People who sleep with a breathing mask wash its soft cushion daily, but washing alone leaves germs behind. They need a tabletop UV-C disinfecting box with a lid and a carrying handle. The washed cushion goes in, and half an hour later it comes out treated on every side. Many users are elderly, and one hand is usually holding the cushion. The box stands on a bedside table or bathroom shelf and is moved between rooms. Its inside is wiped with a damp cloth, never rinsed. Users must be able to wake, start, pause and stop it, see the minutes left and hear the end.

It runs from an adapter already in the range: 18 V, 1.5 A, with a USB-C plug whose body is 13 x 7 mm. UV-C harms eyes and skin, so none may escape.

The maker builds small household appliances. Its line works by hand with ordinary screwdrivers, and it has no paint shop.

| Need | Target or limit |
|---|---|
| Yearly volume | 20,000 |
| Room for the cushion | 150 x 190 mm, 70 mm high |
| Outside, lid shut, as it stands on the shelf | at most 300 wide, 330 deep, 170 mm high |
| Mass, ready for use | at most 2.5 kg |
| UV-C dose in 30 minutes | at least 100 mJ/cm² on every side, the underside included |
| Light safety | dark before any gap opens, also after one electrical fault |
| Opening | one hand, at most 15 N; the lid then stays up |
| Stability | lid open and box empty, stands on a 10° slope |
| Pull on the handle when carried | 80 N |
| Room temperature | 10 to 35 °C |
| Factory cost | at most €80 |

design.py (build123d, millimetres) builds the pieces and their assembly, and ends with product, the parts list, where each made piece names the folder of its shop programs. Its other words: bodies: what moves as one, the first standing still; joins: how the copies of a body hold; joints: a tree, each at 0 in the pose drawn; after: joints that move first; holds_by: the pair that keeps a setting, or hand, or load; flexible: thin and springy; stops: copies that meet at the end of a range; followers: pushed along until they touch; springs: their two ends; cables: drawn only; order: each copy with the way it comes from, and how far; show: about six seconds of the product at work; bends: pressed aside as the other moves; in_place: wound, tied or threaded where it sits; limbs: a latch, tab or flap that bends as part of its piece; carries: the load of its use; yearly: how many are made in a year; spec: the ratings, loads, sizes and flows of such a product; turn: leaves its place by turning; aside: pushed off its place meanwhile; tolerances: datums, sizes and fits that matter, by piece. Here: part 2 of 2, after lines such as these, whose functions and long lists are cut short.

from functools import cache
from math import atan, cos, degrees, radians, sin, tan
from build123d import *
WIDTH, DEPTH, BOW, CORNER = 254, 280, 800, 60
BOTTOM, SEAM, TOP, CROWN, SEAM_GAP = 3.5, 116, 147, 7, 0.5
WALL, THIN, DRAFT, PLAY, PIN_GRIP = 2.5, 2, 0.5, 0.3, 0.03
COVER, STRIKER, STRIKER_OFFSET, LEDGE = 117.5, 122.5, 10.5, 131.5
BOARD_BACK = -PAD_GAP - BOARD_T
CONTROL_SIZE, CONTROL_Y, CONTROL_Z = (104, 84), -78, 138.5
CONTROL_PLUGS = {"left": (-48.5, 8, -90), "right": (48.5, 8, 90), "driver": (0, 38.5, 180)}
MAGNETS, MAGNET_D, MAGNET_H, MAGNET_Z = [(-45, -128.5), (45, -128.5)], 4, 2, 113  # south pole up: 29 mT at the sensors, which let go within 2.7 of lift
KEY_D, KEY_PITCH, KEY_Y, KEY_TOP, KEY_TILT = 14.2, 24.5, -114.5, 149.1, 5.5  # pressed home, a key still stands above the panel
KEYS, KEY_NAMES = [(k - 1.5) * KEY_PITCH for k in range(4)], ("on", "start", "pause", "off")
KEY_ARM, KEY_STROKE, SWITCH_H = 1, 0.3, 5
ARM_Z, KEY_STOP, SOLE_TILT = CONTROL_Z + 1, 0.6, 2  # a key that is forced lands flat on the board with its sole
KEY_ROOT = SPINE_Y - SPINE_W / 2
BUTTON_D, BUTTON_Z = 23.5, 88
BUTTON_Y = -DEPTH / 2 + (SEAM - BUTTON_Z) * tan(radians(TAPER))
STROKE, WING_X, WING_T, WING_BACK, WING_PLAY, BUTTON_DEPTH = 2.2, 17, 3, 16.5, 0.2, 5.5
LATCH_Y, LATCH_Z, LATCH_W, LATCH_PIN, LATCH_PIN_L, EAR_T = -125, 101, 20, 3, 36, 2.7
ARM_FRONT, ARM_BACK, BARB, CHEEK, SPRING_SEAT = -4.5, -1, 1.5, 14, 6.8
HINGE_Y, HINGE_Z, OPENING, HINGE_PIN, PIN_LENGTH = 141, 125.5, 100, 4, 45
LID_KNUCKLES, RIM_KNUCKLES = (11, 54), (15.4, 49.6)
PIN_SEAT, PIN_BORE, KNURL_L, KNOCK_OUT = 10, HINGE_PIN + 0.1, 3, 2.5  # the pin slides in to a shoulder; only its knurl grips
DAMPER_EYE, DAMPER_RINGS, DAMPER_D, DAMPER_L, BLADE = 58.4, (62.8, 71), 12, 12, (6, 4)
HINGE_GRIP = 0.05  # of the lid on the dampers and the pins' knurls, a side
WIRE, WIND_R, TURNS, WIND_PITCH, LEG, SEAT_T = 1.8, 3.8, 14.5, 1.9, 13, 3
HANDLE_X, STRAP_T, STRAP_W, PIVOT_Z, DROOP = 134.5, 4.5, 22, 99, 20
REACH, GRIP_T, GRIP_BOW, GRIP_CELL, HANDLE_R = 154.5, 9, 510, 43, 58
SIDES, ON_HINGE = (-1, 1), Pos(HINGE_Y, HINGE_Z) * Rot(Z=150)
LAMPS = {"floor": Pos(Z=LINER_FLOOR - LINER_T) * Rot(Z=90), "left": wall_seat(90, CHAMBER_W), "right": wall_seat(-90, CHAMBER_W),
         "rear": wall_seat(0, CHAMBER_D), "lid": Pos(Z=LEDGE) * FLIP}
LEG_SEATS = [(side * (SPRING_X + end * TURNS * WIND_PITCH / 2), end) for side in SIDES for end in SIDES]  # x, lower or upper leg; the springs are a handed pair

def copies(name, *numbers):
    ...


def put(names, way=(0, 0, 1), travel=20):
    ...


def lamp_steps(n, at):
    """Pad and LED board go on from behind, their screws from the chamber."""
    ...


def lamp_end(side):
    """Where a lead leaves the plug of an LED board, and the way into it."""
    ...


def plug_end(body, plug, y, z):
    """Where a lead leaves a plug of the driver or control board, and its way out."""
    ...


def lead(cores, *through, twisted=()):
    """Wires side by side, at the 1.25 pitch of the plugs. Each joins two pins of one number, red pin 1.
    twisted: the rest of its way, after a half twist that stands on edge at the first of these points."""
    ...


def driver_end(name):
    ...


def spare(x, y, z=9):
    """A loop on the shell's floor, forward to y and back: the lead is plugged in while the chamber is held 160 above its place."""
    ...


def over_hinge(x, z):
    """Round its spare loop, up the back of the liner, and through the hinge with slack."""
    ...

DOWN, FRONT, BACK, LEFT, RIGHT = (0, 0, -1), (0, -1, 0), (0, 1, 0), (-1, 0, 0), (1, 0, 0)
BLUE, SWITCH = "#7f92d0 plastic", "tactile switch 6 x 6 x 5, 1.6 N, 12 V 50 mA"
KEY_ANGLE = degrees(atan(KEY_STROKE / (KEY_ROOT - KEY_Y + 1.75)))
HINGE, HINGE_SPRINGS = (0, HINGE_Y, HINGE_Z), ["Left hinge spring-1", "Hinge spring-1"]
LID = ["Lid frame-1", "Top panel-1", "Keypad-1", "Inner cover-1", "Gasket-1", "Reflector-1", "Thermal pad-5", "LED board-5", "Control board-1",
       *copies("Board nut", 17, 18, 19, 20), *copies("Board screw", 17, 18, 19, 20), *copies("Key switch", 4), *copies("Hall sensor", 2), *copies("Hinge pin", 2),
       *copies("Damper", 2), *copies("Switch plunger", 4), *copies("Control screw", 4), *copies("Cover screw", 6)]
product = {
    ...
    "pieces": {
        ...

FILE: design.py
        "LED window": {"bought": "fused quartz disc 12 x 1", "material": "glass", "finish": "clear", "grams": 0.25},
        "Foot": {"bought": "FOOT 14x4"}, "Magnet": {"bought": "MAGNET 4x2"},
        "Wave washer": {"bought": "light wave washer 8.4 x 16 x 0.15, 1.3 high free, 30 N at 0.7", "material": "stainless spring steel 301", "finish": "stainless steel", "grams": 0.25, "flexible": True},
        **{name: {"bought": f"knurled pin {size} for plastics", "material": "stainless steel 304", "finish": "stainless steel", "grams": grams}
           for name, size, grams in (("Latch pin", "3 x 36", 2), ("Hinge pin", "4 x 45", 4.4))},
        "Board screw": {"bought": "ISO7380 M3x5", "finish": "stainless steel"},

        "Board nut": {"bought": "knurled press-in nut M3 with flange, shank 4.2 x 2.4", "material": "stainless steel 304", "finish": "stainless steel", "grams": 0.3,
                      "threads": [{"male": False, "d": 3, "pitch": 0.5, "from": [0, 0, 1.5], "to": [0, 0, BOARD_BACK]}]},
        **{name: {"bought": SWITCH, "material": "PA6", "finish": "black plastic", "grams": 0.15} for name in ("Key switch", "Switch plunger")},
        "Hall sensor": {"bought": "Hall switch A1122, SIP-3, 5 V 4 mA, on by 20.5 mT, off by 9 mT", "material": "bakelite", "finish": "black plastic", "grams": 0.1},
        **{f"{name} screw": {"bought": "TAPPING 2.9x9.5"} for name in ("Pivot", "Bracket", "Case", "Back", "Control", "Cover")},
        "Liner screw": {"bought": "TAPPING 2.9x6.5"}, "Driver screw": {"bought": "TAPPING 2.2x6.5"},
        **{name: {"bought": "rotary damper 12 x 12, 0.15 N m at 20 rpm, shaft 6 with flats", "material": material, "finish": "grey plastic", "grams": 0.8}
           for name, material in (("Damper", "PC"), ("Damper rotor", "acetal (POM)"))},
        "Cable tie": {"bought": "cable tie 2.5 x 100", "material": "PA6", "finish": "white plastic", "grams": 0.1, "flexible": True}},
    "bodies": {
        "body": ["Shell-1"], "handle": ["Handle-1"], "button": ["Button-1"], "latch": ["Latch-1"], "lid": LID},
    "joins": [
        ["Top panel-1", "Lid frame-1", "glue"],  # double-sided tape
        ["Gasket-1", "Inner cover-1", "press"], ["Latch pin-1", "Latch bracket-1", "press"],
        *[[name, "Lid frame-1", "press"] for name in copies("Hinge pin", 2)], *[[name, "Shell-1", "glue"] for name in copies("Foot", 4)],
        *[[name, "Rim-1", "glue"] for name in copies("Magnet", 2) + copies("Lid stop", 2)], *[[name, "Inner cover-1", "glue"] for name in copies("Hall sensor", 2)],
        *[[name, "Lid frame-1", "press"] for name in copies("Damper", 2)], ["Cable tie-1", "Rim-1", "tie"],
        *[[name, "Liner-1", "glue"] for name in copies("LED window", 8)],  # bedded in clear silicone
        *[[name, "Liner-1", "glue"] for name in copies("Tray clip", 4)], *[["Tray-1", name, "snap"] for name in copies("Tray clip", 4)],
        *[[name, "Liner-1", "snap"] for name in copies("Tray support", 4)], *[["Tray-1", name, "rests"] for name in copies("Tray support", 4)],
        *[[name, "Control board-1", "solder"] for name in copies("Key switch", 4)], *[[f"Board nut-{n}", f"LED board-{(n + 3) // 4}", "press"] for n in range(1, 21)]],
    "joints": [
        {"name": "release", "type": "slide", "on": "body", "moves": "button", "at": (0, BUTTON_Y, BUTTON_Z), "axis": BACK, "range": [0, STROKE]},
        {"name": "hook", "type": "hinge", "on": "body", "moves": "latch", "at": (0, LATCH_Y, LATCH_Z), "axis": RIGHT, "range": [0, 11]},
        {"name": "lid", "type": "hinge", "on": "body", "moves": "lid", "at": HINGE, "axis": LEFT, "range": [0, OPENING], "after": {"release": STROKE}},
        {"name": "handle", "type": "hinge", "on": "body", "moves": "handle", "at": (0, 0, PIVOT_Z), "axis": RIGHT, "range": [0, DROOP + 90], "holds_by": ["Wave washer-1", "Handle-1"]}],
    "limbs": [{"name": f"{key} key", "of": "Keypad-1", "box": [(x - 9, KEY_Y - 9, CONTROL_Z), (x + 9, KEY_ROOT - 0.1, TOP + CROWN)], "at": (x, KEY_ROOT, ARM_Z + KEY_ARM / 2),
               "axis": RIGHT, "range": [0, KEY_ANGLE], "with": [f"Switch plunger-{n}"]} for n, (key, x) in enumerate(zip(KEY_NAMES, KEYS), 1)],
    "followers": [{"joint": "hook", "between": ["Latch-1", "Button-1"], "toward": -1}],
    # Shut, the lid hangs in the hook and presses the gasket; pushed 0.5 further it meets the shell
    "stops": [{"joint": "release", "at": 0, "between": ["Button-1", "Shell-1"]}, {"joint": "release", "at": STROKE, "between": ["Button-1", "Latch bracket-1"]},
              {"joint": "lid", "at": OPENING, "between": ["Lid frame-1", "Lid stop-1"]}, {"joint": "lid", "at": 0, "between": ["Gasket-1", "Rim-1"]},
              *[{"joint": "handle", "at": at, "between": ["Handle-1", "Shell-1"]} for at in (0, DROOP + 90)]],
    "bends": [["Gasket-1", "Rim-1"]],  # the rim folds the lip inward

    "springs": [{"copy": "Latch spring-1", "from": ["latch", (0, LATCH_Y + ARM_BACK, BUTTON_Z)], "to": ["body", (0, LATCH_Y + SPRING_SEAT, BUTTON_Z)]},
                *[{"copy": name, "from": ["body", (LEG_SEATS[2 * n - 2][0], HINGE_Y - LEG, HINGE_Z - WIND_R)],
                   "to": ["lid", (LEG_SEATS[2 * n - 1][0], HINGE_Y - LEG, HINGE_Z + WIND_R)]} for n, name in enumerate(HINGE_SPRINGS, 1)]],
    # The leads end in plugs, and are soldered to the sensors; plugs and the 18 V adapter are left off
    "cables": sum([
        lead(2, driver_end("floor"), *spare(0, -65), ["body", (40, -14, 11), (0.2, 1, 0.1)], lamp_end("floor")),
        *[lead(2, driver_end(name), *spare(side * 48, -65), ["body", (side * 92, -5, 15), (side, 0.5, 0.3)], lamp_end(name)) for name, side in zip(("left", "right"), SIDES)],
        lead(2, driver_end("rear"), *spare(-70, 10), ["body", (-82, 70, 10), BACK], ["body", (-56, 108, 16), (1, 1, 0.2)], ["body", (-16, 119, 23), (1, 0, 0.2)], lamp_end("rear")),
        lead(2, driver_end("lid"), *over_hinge(3.75, 11), twisted=[["lid", (3.75, 70, 139), FRONT], lamp_end("lid")]),
        lead(6, driver_end("control"), *over_hinge(-1.25, 9), twisted=[
            ["lid", (-30, 72, 139), (-1, -1, 0)], ["lid", (-56, 35, 138), FRONT], ["lid", (-30, -26, 139), (1, -0.3, 0)],
            [*plug_end("lid", CONTROL_PLUGS["driver"], CONTROL_Y, CONTROL_Z)[:2], FRONT]]),
        *[lead(3, plug_end("lid", CONTROL_PLUGS[name], CONTROL_Y, CONTROL_Z), ["lid", (side * 68, -100, 139), FRONT], ["lid", (side * 60, -126, 126), (-side * 0.6, -0.4, -1)],
               ["lid", (x + side * 1.6, y, COVER + THIN + 0.5), (-side, 0, -0.2)]) for name, side, (x, y) in zip(("left", "right"), SIDES, MAGNETS)]], []),
    "order": [
        {"group": "latch set", "steps": [{"put": ["Latch bracket-1"]}, put("Latch spring-1", FRONT), put("Latch-1", FRONT), put("Latch pin-1", LEFT, 40)]},
        {"group": "liner", "steps": [{"put": ["Liner-1"]}, *[step for n, at in enumerate(list(LAMPS.values())[:4], 1) for step in lamp_steps(n, at)],
                                     put(copies("LED window", 8), travel=100), put(copies("Tray support", 4), travel=100),
                                     put(copies("Tray clip", 1, 2), FRONT), put(copies("Tray clip", 3, 4), BACK)]},
        {"group": "control", "steps": [{"put": ["Control board-1"]}, *[put([f"Key switch-{n}", f"Switch plunger-{n}"]) for n in range(1, 5)]]},
        {"group": "reflector", "steps": [{"put": ["Reflector-1"]}, *lamp_steps(5, LAMPS["lid"])]},
        {"group": "cover", "steps": [{"put": ["Inner cover-1"]}, put(copies("Hall sensor", 2)), put("Gasket-1", DOWN)]},
        {"group": "lid", "steps": [{"put": ["Lid frame-1"]}, put("Top panel-1"), put("Keypad-1", DOWN, 40), put("@control", DOWN, 40), put(copies("Control screw", 4), DOWN, 35),
                                   put("@cover", DOWN, 30), put("@reflector", DOWN, 30), put(copies("Cover screw", 6), DOWN, 30)]},
        # The lid goes on upright, its two leads hanging out; they are fed through the rim's slot and tied.
        {"group": "chamber", "steps": [
            {"put": ["Rim-1"]}, put(copies("Magnet", 2), DOWN), put(copies("Lid stop", 2), BACK), put("@liner", DOWN), put(copies("Liner screw", 2), DOWN),
            put(HINGE_SPRINGS), {**put("@lid", BACK, 40), "turn": {"at": HINGE, "axis": LEFT, "angle": OPENING}},
            *[step for n, way in ((1, LEFT), (2, RIGHT)) for step in (put(f"Hinge pin-{n}", way, 70), put([f"Damper-{n}", f"Damper rotor-{n}"], way))],
            {"put": ["Cable tie-1"], "in_place": "tied"}, {"put": ["@latch set"], "path": [(0, -2.6, 0), (0, 0, -35)]}, put(copies("Bracket screw", 2), DOWN)]},
        {"put": ["Shell-1"]}, put(copies("Foot", 4), DOWN),
        {"put": ["Driver board-1"], "path": [(0, -3, 0), (0, 0, 120)]}, put(copies("Driver screw", 4), travel=120),
        put("Handle-1", (0, cos(radians(DROOP)), -sin(radians(DROOP))), 170),
        *[put(f"{name}-{n}", way) for n, out, inward in ((1, RIGHT, LEFT), (2, LEFT, RIGHT)) for name, way in (("Wave washer", out), ("Handle pivot", out), ("Pivot screw", inward))],
        {"put": ["Button-1"], "path": [(0, 10, 0), (0, 0, 50)]},
        # All six leads are plugged into the driver board before the chamber comes down
        put("@chamber", travel=160), put(copies("Case screw", 4), DOWN, 120), put(copies("Back screw", 2), BACK),
        {**put("Tray-1", travel=100), "aside": {name: (0, 0, DEPTH) for name in LID + [f"{key} key" for key in KEY_NAMES]}}],
    # The lid shuts without the button: the striker pushes the hook aside by its ramp
    "show": [{"move": {"release": STROKE}, "seconds": 0.4}, {"move": {"lid": OPENING}, "seconds": 1.3}, {"move": {"lid": 0}, "seconds": 1.3}, {"move": {"release": 0}, "seconds": 0.2},
             *[{"move": {f"{key} key": angle}, "seconds": 0.2} for key in KEY_NAMES[:2] for angle in (KEY_ANGLE, 0)],
             {"light": True, "seconds": 1}, {"light": False, "seconds": 0.2}, {"move": {"handle": DROOP + 90}, "seconds": 1.2}],

    # The bores that grip the dampers and the pins' knurls are tight over their whole band
    "tolerances": {"Lid frame": {"features": [{"at": (side * x, HINGE_Y, HINGE_Z), "d": d, "size": [-band, band]} for side in SIDES for x, d, band in
                                              ((LID_KNUCKLES[1], PIN_BORE, 0.06), *[(x, DAMPER_D - 2 * HINGE_GRIP, 0.07) for x in DAMPER_RINGS])]}},
    "carries": [{"on": ["Tray-1"], "newtons": 10}],
    "spec": {"volts": 18, "watts": 27, "grams": 2280, "size": [269, None, 154],
             "work": [{"drive": "release", "by": "finger", "out": "hook", "travel": 9.5}],
             # The handle is loaded along its arms; it carries upright, not folded
             "loads": [{"on": "Handle-1", "newtons": 90, "way": (0, cos(radians(DROOP)), -sin(radians(DROOP))),
                        "at": (0, REACH * cos(radians(DROOP)), PIVOT_Z - REACH * sin(radians(DROOP)))}]},
}
